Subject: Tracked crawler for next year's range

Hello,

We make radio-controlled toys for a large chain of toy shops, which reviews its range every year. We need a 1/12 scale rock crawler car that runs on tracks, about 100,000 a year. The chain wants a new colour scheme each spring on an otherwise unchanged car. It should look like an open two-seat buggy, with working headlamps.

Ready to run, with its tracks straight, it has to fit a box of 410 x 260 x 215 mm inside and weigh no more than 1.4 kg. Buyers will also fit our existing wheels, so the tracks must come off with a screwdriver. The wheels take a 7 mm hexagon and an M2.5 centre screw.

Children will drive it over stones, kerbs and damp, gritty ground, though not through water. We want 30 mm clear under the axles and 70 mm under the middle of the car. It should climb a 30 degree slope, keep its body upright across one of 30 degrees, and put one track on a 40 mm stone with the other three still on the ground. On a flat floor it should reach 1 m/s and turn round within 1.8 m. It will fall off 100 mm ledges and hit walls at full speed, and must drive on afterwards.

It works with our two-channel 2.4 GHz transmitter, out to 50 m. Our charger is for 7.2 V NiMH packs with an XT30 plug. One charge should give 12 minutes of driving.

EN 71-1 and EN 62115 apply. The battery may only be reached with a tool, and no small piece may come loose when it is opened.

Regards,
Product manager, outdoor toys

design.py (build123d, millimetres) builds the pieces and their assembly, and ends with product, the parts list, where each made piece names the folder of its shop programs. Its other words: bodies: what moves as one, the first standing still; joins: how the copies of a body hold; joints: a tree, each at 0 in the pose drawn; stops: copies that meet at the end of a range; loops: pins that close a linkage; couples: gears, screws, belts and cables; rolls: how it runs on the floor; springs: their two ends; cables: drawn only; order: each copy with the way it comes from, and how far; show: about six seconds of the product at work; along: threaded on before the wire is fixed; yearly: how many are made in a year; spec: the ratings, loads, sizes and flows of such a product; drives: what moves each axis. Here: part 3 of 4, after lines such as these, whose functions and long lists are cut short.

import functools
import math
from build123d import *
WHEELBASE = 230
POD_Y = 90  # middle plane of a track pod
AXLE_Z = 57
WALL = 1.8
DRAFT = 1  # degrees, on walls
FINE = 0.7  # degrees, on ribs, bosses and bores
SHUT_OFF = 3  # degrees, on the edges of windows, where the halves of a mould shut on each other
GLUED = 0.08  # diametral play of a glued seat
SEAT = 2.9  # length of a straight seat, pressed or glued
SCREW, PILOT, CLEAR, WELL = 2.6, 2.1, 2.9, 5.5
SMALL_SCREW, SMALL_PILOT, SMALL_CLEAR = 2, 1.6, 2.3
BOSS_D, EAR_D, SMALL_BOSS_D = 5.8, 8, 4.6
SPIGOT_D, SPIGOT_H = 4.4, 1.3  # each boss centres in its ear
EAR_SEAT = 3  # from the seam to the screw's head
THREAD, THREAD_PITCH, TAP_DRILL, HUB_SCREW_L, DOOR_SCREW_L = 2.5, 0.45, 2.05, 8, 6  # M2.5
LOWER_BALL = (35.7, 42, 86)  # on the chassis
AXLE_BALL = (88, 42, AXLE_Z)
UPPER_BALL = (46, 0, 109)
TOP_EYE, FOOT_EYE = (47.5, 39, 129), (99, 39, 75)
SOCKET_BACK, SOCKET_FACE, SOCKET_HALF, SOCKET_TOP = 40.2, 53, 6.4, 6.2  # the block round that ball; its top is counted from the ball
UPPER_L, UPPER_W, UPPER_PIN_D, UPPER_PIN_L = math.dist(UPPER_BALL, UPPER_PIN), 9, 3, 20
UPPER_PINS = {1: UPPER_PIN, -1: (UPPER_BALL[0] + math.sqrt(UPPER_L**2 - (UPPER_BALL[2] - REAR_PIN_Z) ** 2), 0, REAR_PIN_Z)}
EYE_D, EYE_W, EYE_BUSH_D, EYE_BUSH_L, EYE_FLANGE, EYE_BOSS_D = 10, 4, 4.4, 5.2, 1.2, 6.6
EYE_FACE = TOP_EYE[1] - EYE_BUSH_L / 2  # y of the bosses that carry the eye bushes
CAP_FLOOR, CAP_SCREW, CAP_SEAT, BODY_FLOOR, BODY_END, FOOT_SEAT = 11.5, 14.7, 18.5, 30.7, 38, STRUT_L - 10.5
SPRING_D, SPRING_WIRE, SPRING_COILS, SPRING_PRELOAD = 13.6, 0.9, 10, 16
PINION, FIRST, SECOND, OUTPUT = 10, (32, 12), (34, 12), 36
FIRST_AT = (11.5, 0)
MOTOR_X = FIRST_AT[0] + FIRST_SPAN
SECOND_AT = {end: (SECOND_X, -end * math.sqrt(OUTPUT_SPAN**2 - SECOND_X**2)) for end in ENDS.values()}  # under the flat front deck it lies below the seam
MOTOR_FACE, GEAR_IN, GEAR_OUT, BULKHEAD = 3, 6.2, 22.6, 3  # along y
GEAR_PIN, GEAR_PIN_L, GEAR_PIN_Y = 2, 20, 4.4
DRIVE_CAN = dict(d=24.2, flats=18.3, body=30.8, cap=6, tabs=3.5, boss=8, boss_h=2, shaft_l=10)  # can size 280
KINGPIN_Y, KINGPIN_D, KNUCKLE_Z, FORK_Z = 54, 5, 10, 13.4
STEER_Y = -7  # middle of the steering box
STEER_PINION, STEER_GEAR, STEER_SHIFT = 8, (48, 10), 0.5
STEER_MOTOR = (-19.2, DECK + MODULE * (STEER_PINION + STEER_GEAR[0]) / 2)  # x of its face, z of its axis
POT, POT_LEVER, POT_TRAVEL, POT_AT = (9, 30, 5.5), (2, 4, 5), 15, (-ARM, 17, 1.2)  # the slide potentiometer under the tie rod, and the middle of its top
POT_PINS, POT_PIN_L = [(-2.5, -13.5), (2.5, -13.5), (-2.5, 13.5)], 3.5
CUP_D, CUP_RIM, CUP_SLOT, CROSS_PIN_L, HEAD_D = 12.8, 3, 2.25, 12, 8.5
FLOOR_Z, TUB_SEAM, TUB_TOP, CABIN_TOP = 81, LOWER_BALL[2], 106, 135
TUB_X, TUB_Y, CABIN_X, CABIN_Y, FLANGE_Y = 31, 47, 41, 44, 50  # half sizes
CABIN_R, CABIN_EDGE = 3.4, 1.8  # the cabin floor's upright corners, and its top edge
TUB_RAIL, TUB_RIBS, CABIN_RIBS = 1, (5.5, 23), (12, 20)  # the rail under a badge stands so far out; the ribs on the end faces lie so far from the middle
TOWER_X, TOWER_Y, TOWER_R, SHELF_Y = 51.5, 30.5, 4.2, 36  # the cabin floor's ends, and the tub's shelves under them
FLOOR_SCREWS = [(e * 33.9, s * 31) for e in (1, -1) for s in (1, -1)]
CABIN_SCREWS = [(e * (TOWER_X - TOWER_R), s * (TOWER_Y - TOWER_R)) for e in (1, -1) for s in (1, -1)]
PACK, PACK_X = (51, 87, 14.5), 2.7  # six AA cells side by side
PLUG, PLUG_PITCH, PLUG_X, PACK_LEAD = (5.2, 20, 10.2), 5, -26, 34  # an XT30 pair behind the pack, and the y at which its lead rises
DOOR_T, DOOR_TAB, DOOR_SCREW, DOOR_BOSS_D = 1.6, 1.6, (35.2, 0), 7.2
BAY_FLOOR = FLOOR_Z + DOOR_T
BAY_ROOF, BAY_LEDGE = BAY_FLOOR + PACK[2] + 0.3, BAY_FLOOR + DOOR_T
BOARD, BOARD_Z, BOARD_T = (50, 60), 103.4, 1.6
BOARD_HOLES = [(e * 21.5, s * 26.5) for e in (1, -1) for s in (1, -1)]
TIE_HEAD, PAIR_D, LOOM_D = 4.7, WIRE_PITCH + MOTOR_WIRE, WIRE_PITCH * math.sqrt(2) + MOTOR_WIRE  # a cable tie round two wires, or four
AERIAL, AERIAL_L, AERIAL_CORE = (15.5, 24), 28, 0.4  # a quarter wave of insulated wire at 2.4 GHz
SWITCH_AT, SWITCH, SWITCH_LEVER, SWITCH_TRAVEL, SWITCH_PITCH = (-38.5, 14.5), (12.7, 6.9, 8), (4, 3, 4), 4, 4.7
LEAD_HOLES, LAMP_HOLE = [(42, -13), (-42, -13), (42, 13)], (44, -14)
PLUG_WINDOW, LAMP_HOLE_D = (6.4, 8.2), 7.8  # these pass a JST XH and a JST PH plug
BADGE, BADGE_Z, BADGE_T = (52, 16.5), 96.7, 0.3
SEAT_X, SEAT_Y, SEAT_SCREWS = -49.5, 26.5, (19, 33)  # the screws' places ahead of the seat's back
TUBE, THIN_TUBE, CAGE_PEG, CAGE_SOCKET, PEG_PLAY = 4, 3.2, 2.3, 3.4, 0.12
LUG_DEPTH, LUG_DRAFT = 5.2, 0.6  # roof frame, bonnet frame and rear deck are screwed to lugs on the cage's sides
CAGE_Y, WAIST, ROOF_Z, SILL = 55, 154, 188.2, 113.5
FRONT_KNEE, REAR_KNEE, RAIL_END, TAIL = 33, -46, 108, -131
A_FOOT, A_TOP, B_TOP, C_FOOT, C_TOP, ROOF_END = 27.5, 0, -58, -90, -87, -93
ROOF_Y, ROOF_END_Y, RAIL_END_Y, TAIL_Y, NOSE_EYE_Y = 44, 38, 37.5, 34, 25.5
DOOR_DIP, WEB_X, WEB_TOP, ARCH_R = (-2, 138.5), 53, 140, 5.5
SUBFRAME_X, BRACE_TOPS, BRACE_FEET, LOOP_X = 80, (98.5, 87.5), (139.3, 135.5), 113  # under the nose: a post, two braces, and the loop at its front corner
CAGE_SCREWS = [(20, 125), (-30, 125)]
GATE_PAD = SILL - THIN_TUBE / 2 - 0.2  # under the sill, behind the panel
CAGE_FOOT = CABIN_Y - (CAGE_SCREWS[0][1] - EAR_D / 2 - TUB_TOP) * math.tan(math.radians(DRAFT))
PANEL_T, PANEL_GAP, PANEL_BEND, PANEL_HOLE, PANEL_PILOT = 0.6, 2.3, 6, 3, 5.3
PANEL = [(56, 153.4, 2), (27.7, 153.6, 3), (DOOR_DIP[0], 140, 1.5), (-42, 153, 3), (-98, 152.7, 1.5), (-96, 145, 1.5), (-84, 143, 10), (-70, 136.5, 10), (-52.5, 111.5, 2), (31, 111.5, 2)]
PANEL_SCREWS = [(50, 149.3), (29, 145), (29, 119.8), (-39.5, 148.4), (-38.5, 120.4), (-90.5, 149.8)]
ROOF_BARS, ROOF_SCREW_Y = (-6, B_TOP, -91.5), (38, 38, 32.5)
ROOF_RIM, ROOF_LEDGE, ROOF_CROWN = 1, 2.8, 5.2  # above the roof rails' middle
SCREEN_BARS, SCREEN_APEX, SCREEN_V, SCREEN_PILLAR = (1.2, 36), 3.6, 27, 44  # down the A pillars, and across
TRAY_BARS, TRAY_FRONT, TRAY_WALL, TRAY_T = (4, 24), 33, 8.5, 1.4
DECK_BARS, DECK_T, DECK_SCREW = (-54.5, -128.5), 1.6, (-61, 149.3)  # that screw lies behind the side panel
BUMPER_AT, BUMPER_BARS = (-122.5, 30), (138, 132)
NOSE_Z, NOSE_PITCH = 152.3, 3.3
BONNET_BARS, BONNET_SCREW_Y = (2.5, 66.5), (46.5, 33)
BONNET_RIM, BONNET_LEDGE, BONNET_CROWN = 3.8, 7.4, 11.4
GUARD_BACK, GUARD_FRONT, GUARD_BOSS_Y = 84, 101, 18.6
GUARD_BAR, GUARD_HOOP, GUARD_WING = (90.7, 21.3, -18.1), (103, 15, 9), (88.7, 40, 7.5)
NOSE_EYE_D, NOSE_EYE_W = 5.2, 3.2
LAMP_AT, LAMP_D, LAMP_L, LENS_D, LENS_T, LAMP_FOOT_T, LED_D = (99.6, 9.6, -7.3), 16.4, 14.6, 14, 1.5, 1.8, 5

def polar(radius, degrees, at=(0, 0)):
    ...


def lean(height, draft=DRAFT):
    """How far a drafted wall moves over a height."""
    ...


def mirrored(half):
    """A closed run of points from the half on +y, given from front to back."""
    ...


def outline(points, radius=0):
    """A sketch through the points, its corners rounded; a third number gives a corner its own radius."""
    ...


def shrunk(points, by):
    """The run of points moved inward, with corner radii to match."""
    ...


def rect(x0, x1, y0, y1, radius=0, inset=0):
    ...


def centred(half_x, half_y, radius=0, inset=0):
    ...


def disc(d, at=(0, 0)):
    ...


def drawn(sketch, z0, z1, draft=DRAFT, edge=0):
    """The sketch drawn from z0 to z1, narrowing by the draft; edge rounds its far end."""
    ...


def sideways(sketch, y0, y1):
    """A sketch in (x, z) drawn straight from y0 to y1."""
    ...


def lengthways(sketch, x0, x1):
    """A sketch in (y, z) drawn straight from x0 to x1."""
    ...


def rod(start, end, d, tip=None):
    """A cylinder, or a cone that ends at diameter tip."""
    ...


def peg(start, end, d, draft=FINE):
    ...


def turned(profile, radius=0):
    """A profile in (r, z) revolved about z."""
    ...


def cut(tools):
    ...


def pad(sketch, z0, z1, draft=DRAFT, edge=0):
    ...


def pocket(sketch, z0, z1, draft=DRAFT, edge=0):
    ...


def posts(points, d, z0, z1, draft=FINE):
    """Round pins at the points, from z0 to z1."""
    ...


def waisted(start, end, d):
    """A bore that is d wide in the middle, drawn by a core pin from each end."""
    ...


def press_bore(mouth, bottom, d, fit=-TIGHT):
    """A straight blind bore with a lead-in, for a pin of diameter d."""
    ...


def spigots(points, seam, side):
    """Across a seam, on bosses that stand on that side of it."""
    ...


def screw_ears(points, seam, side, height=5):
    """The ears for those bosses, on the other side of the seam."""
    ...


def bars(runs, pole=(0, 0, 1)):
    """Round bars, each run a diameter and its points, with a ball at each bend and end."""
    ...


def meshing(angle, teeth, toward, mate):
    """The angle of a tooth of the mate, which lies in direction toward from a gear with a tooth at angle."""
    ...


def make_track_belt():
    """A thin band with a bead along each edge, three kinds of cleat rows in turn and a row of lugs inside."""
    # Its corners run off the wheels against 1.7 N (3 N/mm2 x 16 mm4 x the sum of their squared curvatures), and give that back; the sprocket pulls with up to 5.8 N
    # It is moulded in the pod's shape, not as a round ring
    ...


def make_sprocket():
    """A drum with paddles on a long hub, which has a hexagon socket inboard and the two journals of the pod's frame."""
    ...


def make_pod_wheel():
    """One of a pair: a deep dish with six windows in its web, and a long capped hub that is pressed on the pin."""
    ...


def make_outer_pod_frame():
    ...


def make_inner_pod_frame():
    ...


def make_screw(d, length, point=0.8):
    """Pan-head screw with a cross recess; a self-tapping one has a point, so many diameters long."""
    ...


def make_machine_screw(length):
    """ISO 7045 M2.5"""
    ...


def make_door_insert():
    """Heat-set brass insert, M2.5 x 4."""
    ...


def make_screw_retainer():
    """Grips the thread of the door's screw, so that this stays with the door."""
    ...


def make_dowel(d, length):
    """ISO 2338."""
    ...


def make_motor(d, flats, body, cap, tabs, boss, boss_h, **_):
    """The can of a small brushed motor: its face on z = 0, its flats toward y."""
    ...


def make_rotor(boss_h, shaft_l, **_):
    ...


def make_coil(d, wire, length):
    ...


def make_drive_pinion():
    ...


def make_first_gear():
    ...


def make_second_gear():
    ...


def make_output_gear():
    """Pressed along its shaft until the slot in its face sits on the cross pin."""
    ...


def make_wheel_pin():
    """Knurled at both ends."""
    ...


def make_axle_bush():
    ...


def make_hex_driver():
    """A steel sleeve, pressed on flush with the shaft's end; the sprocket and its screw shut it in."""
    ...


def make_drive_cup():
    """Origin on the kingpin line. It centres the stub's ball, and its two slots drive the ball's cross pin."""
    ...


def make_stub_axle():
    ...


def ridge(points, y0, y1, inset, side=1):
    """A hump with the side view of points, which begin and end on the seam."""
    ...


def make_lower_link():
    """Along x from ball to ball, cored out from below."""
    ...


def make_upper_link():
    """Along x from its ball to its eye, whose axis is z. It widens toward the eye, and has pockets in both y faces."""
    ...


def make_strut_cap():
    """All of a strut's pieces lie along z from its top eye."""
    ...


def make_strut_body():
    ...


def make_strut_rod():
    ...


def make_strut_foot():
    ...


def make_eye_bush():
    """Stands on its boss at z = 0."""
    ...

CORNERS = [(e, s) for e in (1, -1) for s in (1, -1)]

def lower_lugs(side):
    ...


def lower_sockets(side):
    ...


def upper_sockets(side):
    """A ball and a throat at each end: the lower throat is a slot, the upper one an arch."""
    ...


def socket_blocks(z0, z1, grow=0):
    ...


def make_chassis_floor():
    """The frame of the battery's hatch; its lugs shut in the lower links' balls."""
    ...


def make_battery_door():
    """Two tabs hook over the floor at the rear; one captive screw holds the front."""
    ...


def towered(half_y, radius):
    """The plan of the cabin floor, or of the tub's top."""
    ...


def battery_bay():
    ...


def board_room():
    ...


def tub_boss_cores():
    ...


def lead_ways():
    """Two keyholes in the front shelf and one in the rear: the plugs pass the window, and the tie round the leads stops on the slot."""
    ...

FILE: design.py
def make_chassis_tub():
    """The battery's bay below, the board's room above, and a shelf at each end."""
    (x, y), shelf = SWITCH_AT, TUB_TOP - WALL
    with BuildPart() as tub:
        pad(centred(TUB_X, TUB_Y, 2.5), TUB_SEAM, TUB_TOP, FINE)
        pad(centred(TUB_X + 0.35, SHELF_Y), TUB_TOP, TUB_SEAM, FINE)
        pad(outline(towered(SHELF_Y, 2)), shelf, TUB_TOP, 0)
        pad(centred(TUB_X - 1, TUB_Y + TUB_RAIL, 2), TUB_SEAM, TUB_SEAM + 2)  # a rail and two posts frame each badge
        add(posts([(e * (TUB_X - 2.3), s * (TUB_Y - 1.9)) for e, s in CORNERS], 5.4, TUB_SEAM, TUB_TOP))
        add([drawn(rect(e * TUB_X, e * (TUB_X + 3.4), s * y - 0.8, s * y + 0.8), shelf + 1, TUB_SEAM + 5, FINE) for y in TUB_RIBS for e, s in CORNERS])
        lower_lugs(1)
        add(posts(FLOOR_SCREWS, BOSS_D + 0.6, TUB_TOP, TUB_SEAM) + spigots(FLOOR_SCREWS, TUB_SEAM, 1))
        screw_ears(CABIN_SCREWS, TUB_TOP, -1)
        add(socket_blocks(shelf, UPPER_BALL[2]) + [drawn(disc(SOCKET_HALF + 2, (e * UPPER_BALL[0], 0)), shelf, shelf - 0.8, 30) for e in (1, -1)])
        cut([battery_bay(), board_room(), *tub_boss_cores(), *posts(FLOOR_SCREWS, PILOT, TUB_SEAM - SPIGOT_H, TUB_SEAM + 6.3)])
        cut(lower_sockets(1) + upper_sockets(-1))
        back, face = PACK_X - PACK[0] / 2 - 0.2, PACK_X + PACK[0] / 2 + 0.2
        ribs = [rect(PACK_X + e * 14 - 0.7, PACK_X + e * 14 + 0.7, s * (PACK[1] / 2 + 0.2), s * (TUB_Y - 1)) for e, s in CORNERS]
        ribs += [rect(*span, s * at - 0.7, s * at + 0.7) for *span, at in ((face, TUB_X - 1, 20), (1 - TUB_X, back, 41)) for s in (1, -1)]
        ribs += [rect(1 - TUB_X, PLUG_X - 1.2, s * (PLUG[1] / 2 + 0.2), s * (PLUG[1] / 2 + 1.6)) for s in (1, -1)]
        add([drawn(rib, BAY_ROOF + 0.5, TUB_SEAM, FINE) for rib in ribs])
        add([drawn(rect(1 - TUB_X, back, s * 6 - 0.7, s * 6 + 0.7), BAY_ROOF + 0.5, BAY_LEDGE + PLUG[2] + 0.3, FINE) for s in (1, -1)])  # over the plug
        add(posts(BOARD_HOLES, SMALL_BOSS_D, BAY_ROOF + 1, BOARD_Z))
        pad(rect(x - SWITCH[1] / 2 - 1.4, x + SWITCH[1] / 2 + 1.4, y - SWITCH[0] / 2 - 1.4, y + SWITCH[0] / 2 + 1.4), TUB_TOP, TUB_TOP + 2.9)
        pocket(rect(x - SWITCH[1] / 2 - 0.15, x + SWITCH[1] / 2 + 0.15, y - SWITCH[0] / 2 - 0.15, y + SWITCH[0] / 2 + 0.15), TUB_TOP + 2.9, TUB_TOP)
        pocket(rect(x - 1.8, x + 1.8, y - 4.3, y + 4.3), shelf, TUB_TOP, 0)
        cut(posts(BOARD_HOLES, SMALL_PILOT, BOARD_Z, BAY_ROOF + 1.1) + lead_ways())
        pocket(Pos(PLUG_X, PACK_LEAD) * centred(PLUG[0] / 2 + 0.3, PLUG[2] / 2 + 0.4, 0.8), BAY_ROOF - 1, BAY_ROOF + WALL + 1, 0)  # passes the pack's plug
    return tub.part


def make_badge():
    with BuildPart() as badge:
        pad(centred(BADGE[0] / 2, BADGE[1] / 2, 1), 0, BADGE_T, 0)
    return badge.part


@functools.cache
def cabin_body(inset=0):
    return drawn(outline(shrunk(towered(CABIN_Y, CABIN_R), inset)), TUB_TOP, CABIN_TOP - inset, DRAFT, CABIN_EDGE - inset / 2)


def eye_pilots(side):
    x, _, z = TOP_EYE
    return [peg((e * x, side * EYE_FACE, z), (e * x, side * (EYE_FACE - 6.8), z), PILOT) for e in (1, -1)]


def cage_pilots(side):
    return [peg((x, side * CABIN_Y, z), (x, side * (CABIN_Y - 7), z), PILOT) for x, z in CAGE_SCREWS]


def cabin_niches():
    """Core the pillars over the upper links' sockets."""
    return [drawn(rect(e * (SOCKET_BACK + 0.2), e * (SOCKET_FACE + 3), 0.2 - SOCKET_HALF, SOCKET_HALF - 0.2), CABIN_TOP, UPPER_BALL[2] + SOCKET_TOP) for e in (1, -1)]


def pedestal_notches():
    return [drawn(rect(e * (SOCKET_BACK - 1), e * (SOCKET_FACE + 3), -SOCKET_HALF - 0.35, SOCKET_HALF + 0.35), TUB_TOP, UPPER_BALL[2], SHUT_OFF) for e in (1, -1)]


SEAT_HOLES = [(SEAT_X + x, s * SEAT_Y) for x in SEAT_SCREWS for s in (1, -1)]


def make_cabin_floor():
    """The board's cover: it carries the seats, the cage and the struts' top eyes, and shuts in the upper links' balls."""
    x, _, z = TOP_EYE
    ceiling = CABIN_TOP - WALL / 2
    with BuildPart() as cabin:
        add(cabin_body())
        pad(centred(CABIN_X + 0.6, FLANGE_Y, 2.5), TUB_TOP, TUB_TOP + 3.5, 1.5, 1)
        add([peg((e * x, s * (TOWER_Y - 3), z), (e * x, s * EYE_FACE, z), EYE_BOSS_D + 0.1) for e, s in CORNERS])
        pad(centred(TOWER_X + 1, TOWER_Y - TOWER_R, 1), TUB_TOP, TUB_TOP + 2)  # a ledge, ribs and the block of the upper link's socket on each end face
        add([drawn(rect(e * (TOWER_X - 1.5), e * (TOWER_X + 0.9), s * at - 0.8, s * at + 0.8), TUB_TOP, CABIN_TOP - 3, FINE) for at in CABIN_RIBS for e, s in CORNERS])
        add(socket_blocks(TUB_TOP, UPPER_BALL[2] + SOCKET_TOP + 1.5, 1.6))
        cut(cabin_body(WALL))
        add(posts(CABIN_SCREWS, 7, ceiling, TUB_TOP) + spigots(CABIN_SCREWS, TUB_TOP, 1))
        add([drawn(rect(e * (SOCKET_BACK - 1.6), e * (TOWER_X - 0.7), -SOCKET_HALF - 1.6, SOCKET_HALF + 1.6), ceiling, UPPER_BALL[2], FINE) for e in (1, -1)])
        add([drawn(rect(u - 2.8, u + 2.8, s * (CABIN_Y - 8), s * (CABIN_Y - 1)), ceiling, v - 2.8, FINE) for u, v in CAGE_SCREWS for s in (1, -1)])
        pad(rect(SWITCH_AT[0] - 3.4, SWITCH_AT[0] + 3.4, SWITCH_AT[1] + 1.5, SWITCH_AT[1] + 3.2), ceiling, TUB_TOP + SWITCH[2] + 0.1, FINE)  # holds the switch down
        cut(pedestal_notches() + cabin_niches() + upper_sockets(1))
        cut(posts(CABIN_SCREWS, 4.2, CABIN_TOP, TUB_TOP + 7.6) + posts(CABIN_SCREWS, PILOT, TUB_TOP - SPIGOT_H, TUB_TOP + 6.3))
        cut([hole for s in (1, -1) for hole in eye_pilots(s) + cage_pilots(s)])
        cut([drawn(rect(u - 1.3, u + 1.3, s * (CABIN_Y - 6.5), s * (CABIN_Y - 2.3)), CABIN_TOP, v + 2.8) for u, v in CAGE_SCREWS for s in (1, -1)])  # cores
        cut(posts(SEAT_HOLES, SMALL_CLEAR, CABIN_TOP - WALL, CABIN_TOP, 0) + posts([LAMP_HOLE], LAMP_HOLE_D, CABIN_TOP - WALL, CABIN_TOP, 0))
    return cabin.part


# Levels of a seat's back: height, rear face, front face, tips of the bolsters, half width
SEAT_LEVELS = [(0, 0, 13.5, 20, 14), (15, 0.8, 11.5, 17, 13.7), (28, 1.6, 9.8, 13.4, 12.9), (35, 2.2, 8.9, 11.2, 11.5), (42, 2.9, 8.2, 9.1, 7.8)]
SEAT_SHOULDER = 5.8  # where the back is widest


def seat_hollow():
    levels = [Pos(0, 0, z) * outline(mirrored([(front - 1.7, half - 2.4), (SEAT_SHOULDER + 0.4, half - 2.4), (rear + 1.7, half * 0.5)]), 0.4).outer_wire()
              for z, rear, front, _, half in SEAT_LEVELS[:4]]
    return [Solid.make_loft(levels, ruled=True), drawn(rect(10, 38.3, -11.9, 11.9, 2), 0, 4.4), drawn(rect(4.3, 7, -5, 5, 0.6), 34, 44.5, 2)]


def make_seat():
    """Origin under the middle of the back's rear edge."""
    with BuildPart() as seat:
        add(Solid.make_loft([Pos(0, 0, z) * outline(mirrored([(front, half * 0.5, 1.5), (tips, half - 2.6, 0.9), (tips - 0.2, half, 1.1), (SEAT_SHOULDER, half, 3),
                                                               (rear, half * 0.58, 2.5)])).outer_wire() for z, rear, front, tips, half in SEAT_LEVELS]))
        head = Solid.make_loft([Pos(0, 0, z) * rect(rear, front, -half, half, 2.2).outer_wire() for z, rear, front, half in ((30, 2.6, 9.2, 7.4), (47, 3.3, 8.1, 6.6))])
        add(head.fillet(1.9, head.faces().sort_by(Axis.Z)[-1].edges()))
        pad(rect(9, 40, -13.1, 13.1, 3.5), 0, 6, 3, 1.4)
        bolster = outline([(11, 0, 0), (40.4, 0, 0), (38.5, 13.5, 8), (25, 15, 12), (11, 10, 0)])
        add([(sideways(bolster, -20, 20) & drawn(rect(10, 42, s * 10.4, s * 14.7), 0, 20, 2)).solid() for s in (1, -1)])
        padding = sideways(outline([(9, 5), (13.4, 5), (10.1, 30), (9, 30)]), -9, 9)  # three panels on the back, with seams in a Y between them
        panels = [[(s * 2.9, 4), (s * 8.2, 4), (s * 8.2, 29), (s * 2.7, 23)] for s in (1, -1)] + [[(-2, 4), (2, 4), (1.8, 23), (-1.8, 23)]]
        add([(lengthways(outline(panel), 8, 15) & padding).solid() for panel in panels])
        cut(seat_hollow())
        holes = [(x, 0) for x in SEAT_SCREWS]
        add(posts(holes, SMALL_BOSS_D, 5, 0))
        cut(posts(holes, SMALL_PILOT, 0, 4.9))
    return seat.part


# ---------------------------------------------------------------- cage

NOSE = Pos(FRONT_KNEE, 0, NOSE_Z) * Rot(0, NOSE_PITCH, 0)
SCREEN = Pos(A_TOP, 0, ROOF_Z) * Rot(0, math.degrees(math.atan2(ROOF_Z - WAIST, A_FOOT - A_TOP)), 0)  # x runs down the A pillars


def seen(frame, x, z=0):
    """A point of a tilted frame as a node (x, z) of the cage."""
    point = (frame * Pos(x, 0, z)).position
    return point.X, point.Z


def facet(axis, *points):
    """The plane through three points, its normal toward +x (axis 0) or +y (axis 1)."""
    a, b, c = map(Vector, points)
    normal = (b - a).cross(c - a)
    return Plane(a, z_dir=normal * math.copysign(1, tuple(normal)[axis]))


def upright(x0, y0, x1, y1):
    return facet(1, (x0, y0, 0), (x1, y1, 0), (x1, y1, 1))


NOSE_EYE = seen(NOSE, GUARD_BAR[0], GUARD_BAR[2])
NOSE_KNEE = NOSE_EYE[0] - 4
B_FOOT_AT, B_TOP_AT, ROOF_END_AT = (REAR_KNEE, CAGE_Y, WAIST), (B_TOP, ROOF_Y, ROOF_Z), (ROOF_END, ROOF_END_Y, ROOF_Z)
CAGE_FACETS = [upright(REAR_KNEE, CAGE_Y, FRONT_KNEE, CAGE_Y), upright(FRONT_KNEE, CAGE_Y, RAIL_END, RAIL_END_Y), upright(REAR_KNEE, CAGE_Y, TAIL, TAIL_Y),
               upright(RAIL_END, RAIL_END_Y, NOSE_KNEE, NOSE_EYE_Y), facet(1, B_FOOT_AT, B_TOP_AT, (A_TOP, ROOF_Y, ROOF_Z)),
               facet(1, B_FOOT_AT, B_TOP_AT, ROOF_END_AT), facet(1, B_FOOT_AT, ROOF_END_AT, (TAIL, TAIL_Y, WAIST))]


def facet_y(plane, x, z):
    return plane.z_dir.dot(plane.origin - Vector(x, 0, z)) / plane.z_dir.Y


def cage_y(x, z):
    return min(facet_y(plane, x, z) for plane in CAGE_FACETS)


def cage_hull(out=0):
    """All that lies inboard of the left side's tubes, moved out so far."""
    hull = drawn(rect(-170, 170, 0, 80), 80, 220, 0)
    for plane in CAGE_FACETS:
        hull = hull.split(plane, Keep.BOTTOM)
    return hull.translate((0, out, 0))


def bend(x, z, radius, start, end):
    """Nodes round a bend of a tube."""
    return [polar(radius, start + (end - start) * k / 2, (x, z)) for k in range(3)]


def cage_runs():
    """The tubes of the left side."""
    def rail(x):
        return x, NOSE_Z - lean(x - FRONT_KNEE, NOSE_PITCH)

    eye, low, (upper, lower) = (NOSE_KNEE, NOSE_EYE[1] + 0.3), NOSE_EYE[1] - 2, BRACE_FEET
    post, corner = [PANEL_SCREWS[3], (PANEL_SCREWS[4][0] + 0.5, SILL)], (LOOP_X + 2, low + 4)
    runs = [(TUBE, rail(LOOP_X), rail(RAIL_END), rail(FRONT_KNEE), (A_FOOT, WAIST), (A_TOP, ROOF_Z)), (TUBE, (ROOF_END, ROOF_Z), (TAIL, WAIST), (REAR_KNEE, WAIST), (B_TOP, ROOF_Z)),
            (THIN_TUBE + 0.2, (A_TOP, ROOF_Z), (B_TOP, ROOF_Z), (ROOF_END, ROOF_Z)),
            (THIN_TUBE, (C_FOOT, WAIST), (C_TOP, ROOF_Z)),
            (THIN_TUBE, (A_FOOT, WAIST), DOOR_DIP, (REAR_KNEE, WAIST)),
            (THIN_TUBE, (A_FOOT, WAIST), (A_FOOT, SILL)), (THIN_TUBE, *post),
            (THIN_TUBE, (C_FOOT, WAIST), (-67, 138.5), (REAR_KNEE, SILL), (FRONT_KNEE, SILL), (WEB_X - 2, SILL), (WEB_X, SILL + 2),
             *bend(WEB_X + ARCH_R, WEB_TOP - ARCH_R, ARCH_R, 180, 90), (SUBFRAME_X, WEB_TOP)),
            (THIN_TUBE, rail(SUBFRAME_X), (SUBFRAME_X, NOSE_EYE[1] + 2.2), (SUBFRAME_X + 2, NOSE_EYE[1] - 0.15), (RAIL_END, low), (LOOP_X - 1.2, low), corner),
            (THIN_TUBE + 0.2, rail(BRACE_TOPS[0]), (RAIL_END, upper), (LOOP_X - 1, upper), corner, eye),
            (THIN_TUBE - 0.4, rail(BRACE_TOPS[1]), (RAIL_END, lower)), (THIN_TUBE - 0.6, (RAIL_END, upper), (RAIL_END, low))]
    return [(d, *[(x, cage_y(x, z), z) for x, z in nodes]) for d, *nodes in runs]


TRAY = Pos(SUBFRAME_X, 0, NOSE_EYE[1]) * Rot(0, math.degrees(math.atan2(2, RAIL_END - SUBFRAME_X)), 0)  # x runs along the lowest tubes of the nose
CAGE_PEGS = [*[seen(TRAY, x) for x in TRAY_BARS], *[(x, WAIST) for x in DECK_BARS], *[seen(SCREEN, x) for x in SCREEN_BARS]]
# The tops of the left side's lugs, where the screws enter them, and the holes in them
ROOF_LUGS = [(Pos(x, y, ROOF_Z), SMALL_PILOT) for x, y in zip(ROOF_BARS, ROOF_SCREW_Y)]
BONNET_LUGS = [(NOSE * Pos(x, y), SMALL_PILOT) for x, y in zip(BONNET_BARS, BONNET_SCREW_Y)]
TAIL_LUG = (Pos(*BUMPER_AT, WAIST), SMALL_CLEAR)
CAGE_LUGS = [*ROOF_LUGS, *BONNET_LUGS, TAIL_LUG]
DECK_EAR = cage_y(*DECK_SCREW) - 3  # y of the face on which the deck is screwed


def cage_lug(place):
    """From the middle of a rail inward, to a round end about its screw."""
    r, reach = SMALL_BOSS_D / 2, 12
    bar = Rot(90, 0, 0) * drawn(rect(-r, r, -LUG_DEPTH, 0, 0.6, -lean(reach, LUG_DRAFT)), -reach, r, LUG_DRAFT)
    return (place * (bar & drawn(rect(-r - 0.2, r + 0.2, -r, reach + r, r), -LUG_DEPTH - 1, 1, 0)) & cage_hull()).solid()


def lug_hole(place, d):
    return place * rod((0, 0, 0.1), (0, 0, -LUG_DEPTH - 0.1), d)


def deck_screw_well():
    x, z = DECK_SCREW
    return peg((x, DECK_EAR + 5, z), (x, DECK_EAR + 2.4, z), 4.3)


def panel_seat(x, z, side=1):
    """The place of a screw on the inner face of a side panel, z outward."""
    plane = min(CAGE_FACETS[:3], key=lambda each: facet_y(each, x, z))
    return Plane((x, side * (facet_y(plane, x, z) + PANEL_GAP), z), x_dir=(0, 0, 1), z_dir=(plane.z_dir.X, side * plane.z_dir.Y, 0))


def panel_pilots():
    return [panel_seat(x, z) * turned([(0, 0.1), (SMALL_PILOT / 2, 0.1), (SMALL_PILOT / 2, -PANEL_PILOT + 0.45), (0, -PANEL_PILOT)]) for x, z in PANEL_SCREWS]


def cage_wells():
    return [peg((x, CAGE_Y + 2, z), (x, CAGE_FOOT + 2.2, z), WELL) for x, z in CAGE_SCREWS]


def cage_sockets():
    return [press_bore((x, cage_y(x, z) - CAGE_SOCKET, z), (x, cage_y(x, z) - CAGE_SOCKET + SEAT, z), CAGE_PEG, PEG_PLAY) for x, z in CAGE_PEGS]


def make_left_cage():
    """Tubes and webs, with bosses for the panel, and lugs and sockets for the cross frames."""
    eye_x, eye_z = NOSE_EYE
    webs = [[(A_FOOT, SILL), (WEB_X - 1, SILL), *bend(WEB_X + ARCH_R, WEB_TOP - ARCH_R, ARCH_R + 0.5, 180, 90), (SUBFRAME_X, WEB_TOP), seen(NOSE, SUBFRAME_X - FRONT_KNEE), (A_FOOT, NOSE_Z)],
            [(B_TOP - 7.5, ROOF_Z), (B_TOP + 1.6, ROOF_Z - 9), (B_TOP + 12, ROOF_Z)], [(A_FOOT, WAIST), (A_FOOT - 9, WAIST + 10.4), (A_FOOT - 14, WAIST - 7)],
            [(A_FOOT, CAGE_SCREWS[0][1] - 2), (A_FOOT, CAGE_SCREWS[0][1] + 2), (-40, CAGE_SCREWS[0][1] + 2), (-40, CAGE_SCREWS[0][1] - 2)]]
    sheet = cage_hull(0.8) - cage_hull(-0.8)
    with BuildPart() as cage:
        bars(cage_runs(), (0, 1, 0))
        add([solid for web in webs for solid in (sideways(outline(web), 10, 70) & sheet).solids()])
        add(sideways(rect(-3, 3, GATE_PAD, SILL), CAGE_Y - 0.9, CAGE_Y + 0.9))
        cut([rod((x, 30, z), (x, 60, z), 1.5) for x, z in ((B_TOP + 5, ROOF_Z - 3.9), (A_FOOT - 7.5, WAIST + 2))])  # a hole in each gusset
        for x, z in PANEL_SCREWS:
            y = cage_y(x, z)
            add([peg((x, y, z), (x, y + 4, z), SMALL_BOSS_D + 0.2).split(panel_seat(x, z), Keep.BOTTOM), peg((x, y, z), (x, y - 4, z), SMALL_BOSS_D + 0.2)])
        add([peg((x, CAGE_Y, z), (x, y, z), EAR_D) for x, z in CAGE_SCREWS for y in (CAGE_Y + 2, CAGE_FOOT)])
        add([peg((x, cage_y(x, z), z), (x, cage_y(x, z) - CAGE_SOCKET, z), TUBE + 0.3) for x, z in CAGE_PEGS])
        add([cage_lug(place) for place, _ in CAGE_LUGS])
        x, z = DECK_SCREW
        add([peg((x, DECK_EAR + 3, z), (x, y, z), 6.4) for y in (DECK_EAR, DECK_EAR + 4.2)])
        cut([deck_screw_well(), rod((x, DECK_EAR, z), (x, DECK_EAR + 3, z), SMALL_CLEAR), *[lug_hole(*lug) for lug in CAGE_LUGS]])
        add(rod((eye_x, NOSE_EYE_Y - NOSE_EYE_W / 2, eye_z), (eye_x, NOSE_EYE_Y + NOSE_EYE_W / 2, eye_z), NOSE_EYE_D))
        add(rod((NOSE_KNEE, NOSE_EYE_Y, eye_z + 0.3), (eye_x, NOSE_EYE_Y, eye_z), NOSE_EYE_W - 0.2))
        cut(panel_pilots() + cage_wells() + cage_sockets() + waisted((eye_x, NOSE_EYE_Y - 3, eye_z), (eye_x, NOSE_EYE_Y + 3, eye_z), SMALL_CLEAR))
        cut([rod((x, CAGE_FOOT, z), (x, CAGE_FOOT + 3, z), CLEAR) for x, z in CAGE_SCREWS])
    return cage.part


def make_right_cage():
    with BuildPart() as cage:
        add(mirror(make_left_cage(), Plane.XZ, mode=Mode.PRIVATE))
    return cage.part


def side_panel(side):
    """A flat sheet, bent at the cage's two knees."""
    def line(out, radius):
        return [(x, side * (cage_y(x, SILL) + out), r) for x, r in ((70, 0), (FRONT_KNEE, radius), (REAR_KNEE, radius), (-110, 0))]

    with BuildPart() as panel:
        pad(outline(line(PANEL_GAP + PANEL_T, PANEL_BEND + PANEL_T) + line(PANEL_GAP, PANEL_BEND)[::-1]), SILL - 10, WAIST + 10, 0)
        add(sideways(outline(PANEL), -70, 70), mode=Mode.INTERSECT)
        cut([panel_seat(x, z, side) * rod((0, 0, -1), (0, 0, 2), PANEL_HOLE) for x, z in PANEL_SCREWS])
    return panel.part


def make_left_panel():
    return side_panel(1)


def make_right_panel():
    return side_panel(-1)


def cross_bar(x, node, d):
    """A bar across the car at x of its own frame, with a peg for the cage's socket at each end."""
    half = cage_y(*node) - CAGE_SOCKET
    end = [(d / 2, half), (CAGE_PEG / 2, half), (CAGE_PEG / 2, half + SEAT - 0.6), (CAGE_PEG / 2 - 0.3, half + SEAT - 0.2), (0, half + SEAT - 0.2)]
    add(Pos(x) * Rot(90, 0, 0) * Rot(0, 0, 70) * turned([*end, *[(r, -y) for r, y in reversed(end)]]))


def lapped_bar(x, y, d, top):
    """A bar across the car; each end is an eye that lies on a lug of the cage, at z = 0, and carries the skin."""
    r, ends = SMALL_BOSS_D / 2, [(x, s * y) for s in (1, -1)]
    add([rod((x, -y, 0), (x, y, 0), d), *posts(ends, SMALL_BOSS_D, 0, top)])
    cut([drawn(rect(x - d, x + d, s * (y - r - 0.2), s * (y + d)), 0, -d, 0) for s in (1, -1)] + posts(ends, SMALL_CLEAR + 2 * lean(top, FINE), top, 0))


ROOF_SCREWS = [(x, s * y) for x, y in zip(ROOF_BARS, ROOF_SCREW_Y) for s in (1, -1)]
BONNET_SCREWS = [(x, s * y) for x, y in zip(BONNET_BARS, BONNET_SCREW_Y) for s in (1, -1)]


def make_roof_frame():
    """Its middle plane is z = 0."""
    with BuildPart() as frame:
        for x, y in zip(ROOF_BARS, ROOF_SCREW_Y):
            lapped_bar(x, y, THIN_TUBE + 0.2, ROOF_LEDGE - PANEL_T)
        add([rod((ROOF_BARS[0], s * 18, 0), (ROOF_BARS[2], s * 18, 0), THIN_TUBE - 0.2) for s in (1, -1)])
        add(posts([(ROOF_BARS[1], 0)], SMALL_BOSS_D - 0.3, 0, -4.5))
    return frame.part


def make_windscreen_frame():
    """In the plane of the A pillars, x running down them."""
    top, foot = SCREEN_BARS
    half = cage_y(*seen(SCREEN, top)) - CAGE_SOCKET
    with BuildPart() as frame:
        for x in SCREEN_BARS:
            cross_bar(x, seen(SCREEN, x), TUBE - 0.5)
        cut(rod((top, 2.6 - half, 0), (top, half - 2.6, 0), TUBE))
        bars([(TUBE - 0.3, (top, half - 2.6, 0), (SCREEN_APEX, 0, 0), (top, 2.6 - half, 0))])
        add([rod(a, b, THIN_TUBE) for s in (1, -1) for a, b in (((SCREEN_APEX, 0, 0), (foot, s * SCREEN_V, 0)), ((top, s * (half - 2.6), 0), (foot, s * SCREEN_PILLAR, 0)))])
    return frame.part


def guard_pilots():
    return [peg((GUARD_BACK, s * GUARD_BOSS_Y, 0), (GUARD_BACK - 6.8, s * GUARD_BOSS_Y, 0), SMALL_PILOT) for s in (1, -1)]


def make_bonnet_frame():
    """In the nose's frame."""
    rear = BONNET_BARS[0]  # it lies under the bonnet
    with BuildPart() as frame:
        for x, y in zip(BONNET_BARS, BONNET_SCREW_Y):
            lapped_bar(x, y, TUBE - 0.4, BONNET_LEDGE - PANEL_T)
        for s in (1, -1):
            add([rod((rear, s * GUARD_BOSS_Y, 0), (GUARD_BACK - 5, s * GUARD_BOSS_Y, 0), THIN_TUBE), rod((GUARD_BACK - 8, s * GUARD_BOSS_Y, 0), (GUARD_BACK, s * GUARD_BOSS_Y, 0), SMALL_BOSS_D)])
        add(rod((GUARD_BACK - 2, -GUARD_BOSS_Y, 0), (GUARD_BACK - 2, GUARD_BOSS_Y, 0), TUBE - 0.4))  # with two stubs, it backs the lamps
        add([rod((GUARD_BACK - 2, s * LAMP_AT[1], 0), (GUARD_BACK + 1.4, s * LAMP_AT[1], 0), THIN_TUBE) for s in (1, -1)])
        cut(guard_pilots())
    return frame.part


def make_nose_tray():
    """The floor under the lamps' wires, in its own frame: a ribbed wall stands round its front corners. The nose screws draw the cage's sides on to its four pegs."""
    back, knee = TRAY_BARS[0], RAIL_END - SUBFRAME_X
    half = [cage_y(*seen(TRAY, x)) - CAGE_SOCKET - 0.6 for x in (TRAY_FRONT, knee, back)]
    plan = mirrored([(TRAY_FRONT, half[0] - 0.5, 4), (knee - 0.5, half[1], 4), (back, half[2], 0)])
    with BuildPart() as tray:
        pad(outline(plan), 0, TRAY_WALL)
        pocket(outline(shrunk(plan, TRAY_T + 0.1)), TRAY_WALL, TRAY_T, DRAFT, 0.6)
        cut(sideways(outline([(0, TRAY_T), (knee - 3, TRAY_T), (knee - 1.5, TRAY_WALL + 1), (0, TRAY_WALL + 1)]), -50, 50))
        add([drawn(rect(TRAY_FRONT - 1, TRAY_FRONT + 0.9, s * y - 0.6, s * y + 0.6), 0, TRAY_WALL - 0.3, FINE) for y in (4, 20) for s in (1, -1)])
        for x in TRAY_BARS:
            cross_bar(x, seen(TRAY, x), THIN_TUBE)
    return tray.part


def formed(plan, crown, rim, ledge, inset):
    """The outside of a vacuum-formed skin, or what lies so far inside: a sloping skirt, a flat ledge and a raised middle."""
    def level(points, by, z):
        return Pos(0, 0, z) * outline(shrunk(points, by)).outer_wire()

    skirt = Solid.make_loft([level(plan, inset * 1.25, rim), level(plan, 0.8 * (ledge - rim) + inset * 0.45, ledge - inset)], ruled=True)
    skirt = skirt.fillet(1.8 - inset, skirt.faces().sort_by(Axis.Z)[-1].edges())
    return skirt.fuse(crown).solid()


ROOF_PLAN = mirrored([(10.5, 0, 60), (4.2, 47.2, 3), (B_TOP, 47.3, 60), (-97.5, 40.6, 3)])
BONNET_PLAN = mirrored([(86.5, 20, 12), (75, 43, 6), (-4.4, 54.5, 4)])


def roof_body(inset=0):
    middle = mirrored([(5, 0, 50), (0, 34, 8), (B_TOP, 34.4, 50), (-92, 28.3, 8)])
    crown = Solid.make_loft([Pos(0, 0, z - inset) * outline(shrunk(middle, by)).outer_wire() for by, z in ((-1, ROOF_LEDGE - 0.2), (6.5, ROOF_CROWN))], ruled=True)
    return formed(ROOF_PLAN, crown, ROOF_RIM, ROOF_LEDGE, inset)


def bonnet_body(inset=0):
    foot, top = mirrored([(76, 25, 8), (-0.3, 43, 2)]), mirrored([(52, 24, 8), (3, 35, 2)])
    crown = Solid.make_loft([Pos(0, 0, z - inset) * outline(shrunk(points, inset * 0.3)).outer_wire() for points, z in ((foot, BONNET_LEDGE - 0.2), (top, BONNET_CROWN))], ruled=True)
    return formed(BONNET_PLAN, crown, BONNET_RIM, BONNET_LEDGE, inset)


def skin(body, screws):
    with BuildPart() as sheet:
        add(body())
        cut([body(PANEL_T), *posts(screws, SMALL_CLEAR, 0, 20, 0)])
    return sheet.part


def make_roof():
    """On the roof frame's origin."""
    return skin(roof_body, ROOF_SCREWS)


def make_bonnet():
    """In the nose's frame."""
    return skin(bonnet_body, BONNET_SCREWS)


def deck_humps(inset=0):
    plans = [mirrored([(-62, 14, 5), (-121, 14, 5)])] + [[(-63, s * 20, 3), (-63, s * 42, 3), (-88, s * 37, 3), (-88, s * 20, 3)] for s in (1, -1)]
    plans += [[(-94, s * 20, 3), (-94, s * 35.5, 3), (-116, s * 30, 3), (-116, s * 20, 3)] for s in (1, -1)]
    return [drawn(outline(shrunk(plan, inset)), 0, top - inset, 10, 0 if inset else 1.2) for plan, top in zip(plans, (4.2, 5.6, 5.6, 5.6, 5.6))]


BUMPER_POSTS = [(BUMPER_AT[0], s * BUMPER_AT[1]) for s in (1, -1)]


def deck_pilots():
    x, z = DECK_SCREW
    return [peg((x, s * DECK_EAR, z - WAIST), (x, s * (DECK_EAR - 6), z - WAIST), SMALL_PILOT + 0.05) for s in (1, -1)]


def make_rear_deck():
    """The rear rails' middle plane is z = 0. Pegs place it; it is screwed to the cage's sides in front, and to their lugs behind."""
    front, x, z, r = DECK_BARS[0], DECK_SCREW[0], DECK_SCREW[1] - WAIST, SMALL_BOSS_D / 2 - 0.2
    with BuildPart() as deck:
        pad(outline(mirrored([(x, cage_y(x, WAIST) - CAGE_SOCKET - 0.6) for x in DECK_BARS])), 0, DECK_T, 0)
        for bar in DECK_BARS:
            cross_bar(bar, (bar, WAIST), TUBE - 0.2)
        add(deck_humps() + posts(BUMPER_POSTS, SMALL_BOSS_D + 0.8, 0, DECK_T))
        cut(deck_humps(DECK_T))
        pad(rect(front - 1, front + 1, -48, 48), 0, CABIN_TOP + 1 - WAIST, FINE)  # the bulkhead behind the seats
        lug = [(x - r - 0.2, 0, 0), (x - r, z - r, r - 0.1), (x + r, z - r, r - 0.1), (x + r + 0.2, 0, 0)]
        add([ridge(lug, *sorted((s * (DECK_EAR - 7), s * (DECK_EAR + lean(z) - 0.03))), 0, -1) for s in (1, -1)])
        cut(deck_pilots() + posts(BUMPER_POSTS, SMALL_CLEAR, 0, DECK_T, 0))
    return deck.part


BUMPER_TOP = WAIST - LUG_DEPTH


def bumper_pilots():
    return posts([(0, y) for _, y in BUMPER_POSTS], SMALL_PILOT + 0.05, BUMPER_TOP, BUMPER_TOP - 5.5)


def make_rear_bumper():
    """Its middle plane is x = 0. It hangs under the cage's rear lugs, on the deck's screws."""
    y, (upper, lower), knee = BUMPER_AT[1], BUMPER_BARS, BUMPER_TOP - 4
    with BuildPart() as bumper:
        for s in (1, -1):
            add(Pos(0, s * y) * turned([(0, BUMPER_TOP), (2.2, BUMPER_TOP), (2.2, knee - 2.6, 0.8), (0, knee - 2.6)]))
            bars([(THIN_TUBE + 0.3, (0, s * y, knee), (0, s * (y - 5), upper), (0, s * (y - 6), lower))])
        bars([(THIN_TUBE + 0.5, (0, -y, upper), (0, y, upper)), (THIN_TUBE, (0, 2 - y, lower), (0, y - 2, lower))])
        cut(bumper_pilots())
    return bumper.part


def guard_facets():
    """The guard's tubes lie on a middle face that leans forward, and on two wings."""
    (x0, _, z0), (x1, _, z1) = GUARD_BAR, GUARD_HOOP
    boss = (x0 - z0 * (x1 - x0) / (z1 - z0), GUARD_BOSS_Y, 0)
    wings = [facet(0, *[(x, s * y, z) for x, y, z in (GUARD_BAR, GUARD_WING, boss)]) for s in (1, -1)]
    return [facet(0, GUARD_BAR, GUARD_HOOP, (x0, 0, z0)), *wings]


def guard_x(y, z):
    return min(plane.z_dir.dot(plane.origin - Vector(0, y, z)) / plane.z_dir.X for plane in guard_facets())


GUARD_END = NOSE_EYE_Y - NOSE_EYE_W / 2
LAMP_FOOT = GUARD_BAR[0] - 3.2  # the flats on the back of the bar, where the lamps stand


def guard_wells():
    return [peg((GUARD_FRONT + 3, s * GUARD_BOSS_Y, 0), (GUARD_BACK + 1.8, s * GUARD_BOSS_Y, 0), 4.5) for s in (1, -1)]


def guard_end_pilot(side):
    x, _, z = GUARD_BAR
    return peg((x, side * GUARD_END, z), (x, side * (GUARD_END - 5.3), z), SMALL_PILOT)


def nose_eye_room(side):
    x, _, z = GUARD_BAR
    r = NOSE_EYE_D / 2 + 0.25
    return Rot(90, 0, 0) * drawn(rect(x - 9, x + r, z - r, z + r, r - 0.1), -side * (GUARD_END + 6), -side * GUARD_END)


def lamp_pilots():
    return [peg((LAMP_FOOT, s * LAMP_AT[1], GUARD_BAR[2]), (LAMP_FOOT + 4.3, s * LAMP_AT[1], GUARD_BAR[2]), SMALL_PILOT + 0.05) for s in (1, -1)]

def guard_runs():
    """The tubes of the two wings and of the hoop between them."""
    foot, (wing_y, wing_z) = GUARD_BAR[1:], GUARD_WING[1:]
    hoop = [(GUARD_BOSS_Y, 0), (GUARD_BOSS_Y - 0.6, wing_z - 1.6), GUARD_HOOP[1:]]
    runs = [(TUBE - 0.2, foot, (wing_y, wing_z - 4), (wing_y - 0.2, wing_z - 1.4), (wing_y - 3, wing_z), hoop[1]), (THIN_TUBE - 0.2, (foot[0] - 0.6, foot[1]), hoop[0])]
    runs += [(d, *[(-y, z) for y, z in nodes]) for d, *nodes in runs]
    runs.append((TUBE - 0.4, *hoop, *[(-y, z) for y, z in reversed(hoop)]))
    return [(d, *[(guard_x(y, z), y, z) for y, z in nodes]) for d, *nodes in runs]


def make_nose_guard():
    """In the nose's frame."""
    x, y, z = GUARD_BAR
    with BuildPart() as guard:
        bars(guard_runs())
        add(rod((x, -y, z), (x, y, z), TUBE - 0.4))
        for s in (1, -1):
            root = (guard_x(GUARD_BOSS_Y, 0), s * GUARD_BOSS_Y, 0)
            add([peg(root, (end, *root[1:]), 6.6) for end in (GUARD_FRONT, GUARD_BACK)] + [rod((x, s * (y - 2), z), (x, s * GUARD_END, z), SMALL_BOSS_D)])
            add(Pos(x, s * LAMP_AT[1], z) * Rot(0, -90, 0) * drawn(centred(1.8, 3.6, 1), 0, x - LAMP_FOOT, FINE))
            cut([guard_end_pilot(s), nose_eye_room(s), rod((GUARD_BACK, *root[1:]), (GUARD_BACK + 3, *root[1:]), SMALL_CLEAR)])
        cut(guard_wells() + lamp_pilots())
    return guard.part


CUP_SEAM = LAMP_FOOT - LAMP_AT[0]


def lamp_room():
    seat, r = (LENS_D + GLUED) / 2, (LED_D + GLUED) / 2
    return turned([(0, 0), (seat + 0.3, 0), (seat, -0.3), (seat, -LENS_T - 0.3), (seat - 0.6, -LENS_T - 0.3), (seat - 0.8, CUP_SEAM + 0.6, 1.5), (r, 2 - LAMP_L), (r, -LAMP_L), (0, -LAMP_L)])


LAMP_DROP = GUARD_BAR[2] - LAMP_AT[2]


def make_lamp_cup():
    """Its mouth is at z = 0, and y is up. Its foot is screwed to the back of the guard's bar."""
    r, back = LAMP_D / 2, CUP_SEAM - LAMP_FOOT_T
    with BuildPart() as cup:
        add(turned([(0, 0), (r - 0.15, 0, 0.4), (r, CUP_SEAM), (r - 0.1, CUP_SEAM - 1.3, 1), (4, -LAMP_L), (0, -LAMP_L)]))
        pad(rect(-3.5, 3.5, LAMP_DROP - 3.6, -4, 1), CUP_SEAM, back, 0)
        pad(rect(-3.5, 3.5, LAMP_DROP - 3.6, LAMP_DROP - 1.9, 0.6), CUP_SEAM, CUP_SEAM + 5)
        cut([lamp_room(), rod((0, LAMP_DROP, CUP_SEAM), (0, LAMP_DROP, back), SMALL_CLEAR)])
    return cup.part


def make_lens():
    r = LENS_D / 2
    with BuildPart() as lens:
        add(turned([(0, 0), (r - 0.3, 0), (r, 0.3), (r, LENS_T), (r - 0.9, LENS_T), (r - 1.2, LENS_T + 0.35, 1), (2.9, LENS_T + 0.7), (2.6, LENS_T + 0.4), (2.3, LENS_T + 0.8, 1), (0, LENS_T + 1)]))
    return lens.part


# ---------------------------------------------------------------- electrics

def make_led():
    with BuildPart() as led:
        add(turned([(0, 0), (2.9, 0), (2.9, 1), (LED_D / 2, 1), (LED_D / 2, 8.6, LED_D / 2 - 0.1), (0, 8.6)]))
        add([drawn(rect(s * 1, s * 1.5, -0.25, 0.25), 0, -4, 0) for s in (1, -1)])
    return led.part


def make_battery():
    with BuildPart() as pack:
        Box(*PACK, align=(Align.CENTER, Align.CENTER, Align.MIN))
        fillet(pack.edges().filter_by(Axis.X), 7)
    return pack.part


def make_battery_plug():
    """Plug and socket, mated."""
    with BuildPart() as plug:
        Box(*PLUG, align=(Align.CENTER, Align.CENTER, Align.MIN))
        chamfer(plug.edges().filter_by(Axis.Y), 0.6)
    return plug.part


def make_cable_tie(bundle):
    """2.5 x 100, drawn tight round a bundle that runs along z, its tail cut off."""
    r = bundle / 2
    with BuildPart() as tie:
        pad(disc(bundle + 2), -1.25, 1.25, 0)
        pad(rect(r - 2, r + 3, r, r + 3.6, 1), -TIE_HEAD / 2, TIE_HEAD / 2, 0)
        pad(rect(r, r + 1, 0, r + 1), -1.25, 1.25, 0)
        pocket(disc(bundle), -2, 2, 0)
    return tie.part


def make_switch_body():
    length, width, height = SWITCH
    with BuildPart() as body:
        pad(centred(length / 2, width / 2), 0, height, 0)
        pocket(centred((SWITCH_LEVER[0] + SWITCH_TRAVEL) / 2 + 0.1, SWITCH_LEVER[1] / 2 + 0.1), height, height - 1, 0)
        add([drawn(rect(k * SWITCH_PITCH - 0.6, k * SWITCH_PITCH + 0.6, -0.2, 0.2), 0, -3.2, 0) for k in (-1, 0, 1)])
    return body.part


def make_switch_lever():
    """At the -x end of its travel."""
    with BuildPart() as lever:
        pad(Pos(-SWITCH_TRAVEL / 2) * centred(SWITCH_LEVER[0] / 2, SWITCH_LEVER[1] / 2), SWITCH[2] - 0.95, SWITCH[2] + SWITCH_LEVER[2], 0)
    return lever.part


def make_potentiometer():
    """Origin in the middle of its top; it slides along y."""
    with BuildPart() as body:
        pad(centred(POT[0] / 2, POT[1] / 2), 0, -POT[2], 0)
        cut([drawn(centred(POT_LEVER[0] / 2 + play, (POT_LEVER[1] + POT_TRAVEL) / 2), z, -2, 0) for play, z in ((0.1, 0), (2.1, -0.6))])
        add([drawn(Pos(*pin) * centred(0.45, 0.15), -POT[2], -POT[2] - POT_PIN_L, 0) for pin in POT_PINS])
    return body.part


def make_potentiometer_lever():
    with BuildPart() as lever:
        pad(centred(POT_LEVER[0] / 2, POT_LEVER[1] / 2), -1, POT_LEVER[2], 0, 0.3)
        pad(centred(POT_LEVER[0] / 2 + 2, POT_LEVER[1] / 2), -0.65, -1.95, 0)
    return lever.part


def make_aerial():
    """Stands on the board, its stripped end through it."""
    with BuildPart() as wire:
        add([rod((0, 0, 0), (0, 0, AERIAL_L), 1), rod((0, 0, 1), (0, 0, -BOARD_T - 0.8), AERIAL_CORE)])
    return wire.part


def make_board():
    with BuildPart() as board:
        pad(centred(BOARD[0] / 2, BOARD[1] / 2), 0, BOARD_T, 0)
        cut(posts(BOARD_HOLES, 2.2, 0, BOARD_T, 0) + posts([AERIAL], AERIAL_CORE + 0.25, 0, BOARD_T, 0))
    return board.part


# ---------------------------------------------------------------- where the copies stand

def aim(at, z_dir, x_dir=None):
    return Plane(at, x_dir=x_dir, z_dir=z_dir).location


def spot(point, end, side=1):
    """A point of the suspension at one corner of the car."""
    return Vector(end * point[0], side * point[1], point[2])


def outward(side):
    """z points out of that side of the car, and y up."""
    return Rot(90, 0, 0) if side < 0 else Rot(90, 180, 0)


def bearing(start, end):
    """The direction from one gear to another, as the gears' own frame has it."""
    return math.degrees(math.atan2(start[1] - end[1], end[0] - start[0]))


FLIP, ACROSS, ALONG = Rot(180, 0, 0), Rot(-90, 0, 0), Rot(0, 90, 0)
FRONT, REAR = AXLES = [Pos(end * WHEELBASE / 2, 0, AXLE_Z) for end in (1, -1)]
AXLE_ENDS = list(zip(AXLES, (1, -1)))
HUBS = [Pos(end * WHEELBASE / 2, 0, AXLE_Z) * outward(side) for end, side in CORNERS]
PODS = [hub * Pos(0, 0, POD_Y) for hub in HUBS]
KINGPINS = [FRONT * Pos(0, side * KINGPIN_Y) * Rot(-90 * side, 0, 0) for side in (1, -1)]
STRUTS = [aim(spot(TOP_EYE, *c), spot(FOOT_EYE, *c) - spot(TOP_EYE, *c), Vector(0, c[1], 0).cross(spot(FOOT_EYE, *c) - spot(TOP_EYE, *c))) for c in CORNERS]
EYES = [Pos(end * x, side * EYE_FACE, z) * outward(side) for x, _, z in (TOP_EYE, FOOT_EYE) for end, side in CORNERS]
LOWER_LINKS = [aim(spot(LOWER_BALL, *c), (c[0] * (LOWER_BALL[2] - AXLE_BALL[2]), 0, AXLE_BALL[0] - LOWER_BALL[0]), spot(AXLE_BALL, *c) - spot(LOWER_BALL, *c)) for c in CORNERS]
UPPER_LINKS = [aim(spot(UPPER_BALL, end), (0, 1, 0), spot(UPPER_PINS[end], end) - spot(UPPER_BALL, end)) for end in (1, -1)]
LAMPS = [NOSE * aim((LAMP_AT[0], side * LAMP_AT[1], LAMP_AT[2]), (1, 0, 0), (0, 1, 0)) for side in (1, -1)]
MOTOR_AT = (MOTOR_X, 0)
SECOND_TURN = {end: meshing(0, OUTPUT, bearing((0, 0), at), SECOND[1]) for end, at in SECOND_AT.items()}
FIRST_TURN = {end: meshing(SECOND_TURN[end], SECOND[0], bearing(at, FIRST_AT), FIRST[1]) for end, at in SECOND_AT.items()}
PINION_TURN = {end: meshing(turn, FIRST[0], bearing(FIRST_AT, MOTOR_AT), PINION) for end, turn in FIRST_TURN.items()}
STEER_TURN = 180 / STEER_GEAR[1]
STEER_PINION_TURN = meshing(STEER_TURN, STEER_GEAR[0], 180, STEER_PINION)
DRIVE_MOTORS = [axle * Pos(MOTOR_X, MOTOR_FACE) * ACROSS for axle in AXLES]
STEERING_MOTOR = FRONT * aim((STEER_MOTOR[0], STEER_Y, STEER_MOTOR[1]), (-1, 0, 0), (0, 1, 0))
SWITCH_PLACE = Pos(*SWITCH_AT, TUB_TOP + SWITCH[2]) * Rot(0, 0, 90) * FLIP


if __name__ == "__main__":
    screw, eye_screw, hub_screw = make_screw(SCREW, 8), make_screw(SCREW, 12), make_machine_screw(HUB_SCREW_L)
    skin_screw, small_screw, guard_screw, cap_screw = (make_screw(SMALL_SCREW, length) for length in (5, 6, 8, 12))
    belt, sprocket, wheel, inner_frame, outer_frame = make_track_belt(), make_sprocket(), make_pod_wheel(), make_inner_pod_frame(), make_outer_pod_frame()
    wheel_pin, gear_pin, cross_pin, link_pin = make_wheel_pin(), make_dowel(GEAR_PIN, GEAR_PIN_L), make_dowel(GEAR_PIN, CROSS_PIN_L), make_dowel(UPPER_PIN_D, UPPER_PIN_L)
    motor, rotor, drive_pinion, first_gear, second_gear, output_gear = make_motor(**DRIVE_CAN), make_rotor(**DRIVE_CAN), make_drive_pinion(), make_first_gear(), make_second_gear(), make_output_gear()
    bush, driver, cup, stub, lead_tie = make_axle_bush(), make_hex_driver(), make_drive_cup(), make_stub_axle(), make_cable_tie(PAIR_D)
    cap, strut_body, strut_rod, foot, coil = make_strut_cap(), make_strut_body(), make_strut_rod(), make_strut_foot(), make_coil(SPRING_D, SPRING_WIRE, FOOT_SEAT - CAP_SEAT)
    eye_bush, lower_link, upper_link, seat, badge, lamp_cup, lens, led = make_eye_bush(), make_lower_link(), make_upper_link(), make_seat(), make_badge(), make_lamp_cup(), make_lens(), make_led()
    assembly = Compound(children=[
        make_chassis_tub(),  # Chassis tub-1
        make_chassis_floor(),  # Chassis floor-1
        *[Pos(x, y, TUB_SEAM - EAR_SEAT) * FLIP * screw for x, y in FLOOR_SCREWS],  # Floor screw
        make_battery_door(),  # Battery door-1
        Pos(*DOOR_SCREW, FLOOR_Z) * FLIP * make_machine_screw(DOOR_SCREW_L),  # Door screw-1
        Pos(*DOOR_SCREW, BAY_FLOOR - 0.1) * make_screw_retainer(),  # Screw retainer-1
        Pos(*DOOR_SCREW, BAY_FLOOR) * FLIP * make_door_insert(),  # Door insert-1
        Pos(PACK_X, 0, BAY_FLOOR) * make_battery(),  # Battery-1
        Pos(PLUG_X, 0, BAY_LEDGE) * make_battery_plug(),  # Battery plug-1
        Pos(0, 0, BOARD_Z) * make_board(),  # Board-1
        Pos(*AERIAL, BOARD_Z + BOARD_T) * make_aerial(),  # Aerial-1
        *[Pos(x, y, BOARD_Z + BOARD_T) * small_screw for x, y in BOARD_HOLES],  # Board screw
        SWITCH_PLACE * make_switch_body(),  # Switch-1
        SWITCH_PLACE * make_switch_lever(),  # Switch lever-1
        *[Pos(0, side * (TUB_Y - lean(BADGE_Z - TUB_SEAM, FINE)), BADGE_Z) * outward(side) * Rot(-FINE, 0, 0) * badge for side in (1, -1)],  # Badge
        Pos(*LEAD_HOLES[0], TUB_TOP + TIE_HEAD / 2) * Rot(0, 0, -90) * make_cable_tie(LOOM_D),  # Loom tie-1
        Pos(*LEAD_HOLES[1], TUB_TOP + TIE_HEAD / 2) * Rot(0, 0, 180) * lead_tie,  # Lead tie-1
        Pos(*LEAD_HOLES[2], TUB_TOP + TIE_HEAD / 2) * lead_tie,  # Lead tie-2
        make_cabin_floor(),  # Cabin floor-1
        *[Pos(x, y, TUB_TOP - EAR_SEAT) * FLIP * screw for x, y in CABIN_SCREWS],  # Cabin screw
        *[Pos(SEAT_X, side * SEAT_Y, CABIN_TOP) * seat for side in (1, -1)],  # Seat
        *[Pos(x, y, CABIN_TOP - WALL) * FLIP * small_screw for x, y in SEAT_HOLES],  # Seat screw
        make_left_cage(),  # Left cage-1
        make_right_cage(),  # Right cage-1
        *[Pos(x, side * (CAGE_FOOT + 2.2), z) * outward(side) * screw for side in (1, -1) for x, z in CAGE_SCREWS],  # Cage screw
        Pos(0, 0, ROOF_Z) * make_roof_frame(),  # Roof frame-1
        SCREEN * make_windscreen_frame(),  # Windscreen frame-1
        NOSE * make_bonnet_frame(),  # Bonnet frame-1
        TRAY * make_nose_tray(),  # Nose tray-1
        Pos(0, 0, WAIST) * make_rear_deck(),  # Rear deck-1
        *[Pos(DECK_SCREW[0], side * (DECK_EAR + 2.4), DECK_SCREW[1]) * outward(side) * guard_screw for side in (1, -1)],  # Deck screw
        Pos(BUMPER_AT[0]) * make_rear_bumper(),  # Rear bumper-1
        *[Pos(x, y, WAIST + DECK_T) * cap_screw for x, y in BUMPER_POSTS],  # Bumper screw
        NOSE * make_nose_guard(),  # Nose guard-1
        *[NOSE * Pos(GUARD_BACK + 1.8, side * GUARD_BOSS_Y) * ALONG * guard_screw for side in (1, -1)],  # Guard screw
        *[Pos(NOSE_EYE[0], side * (NOSE_EYE_Y + NOSE_EYE_W / 2), NOSE_EYE[1]) * outward(side) * guard_screw for side in (1, -1)],  # Nose screw
        *[lamp * lamp_cup for lamp in LAMPS],  # Lamp cup
        *[lamp * Pos(0, LAMP_DROP, CUP_SEAM - LAMP_FOOT_T) * FLIP * small_screw for lamp in LAMPS],  # Lamp screw
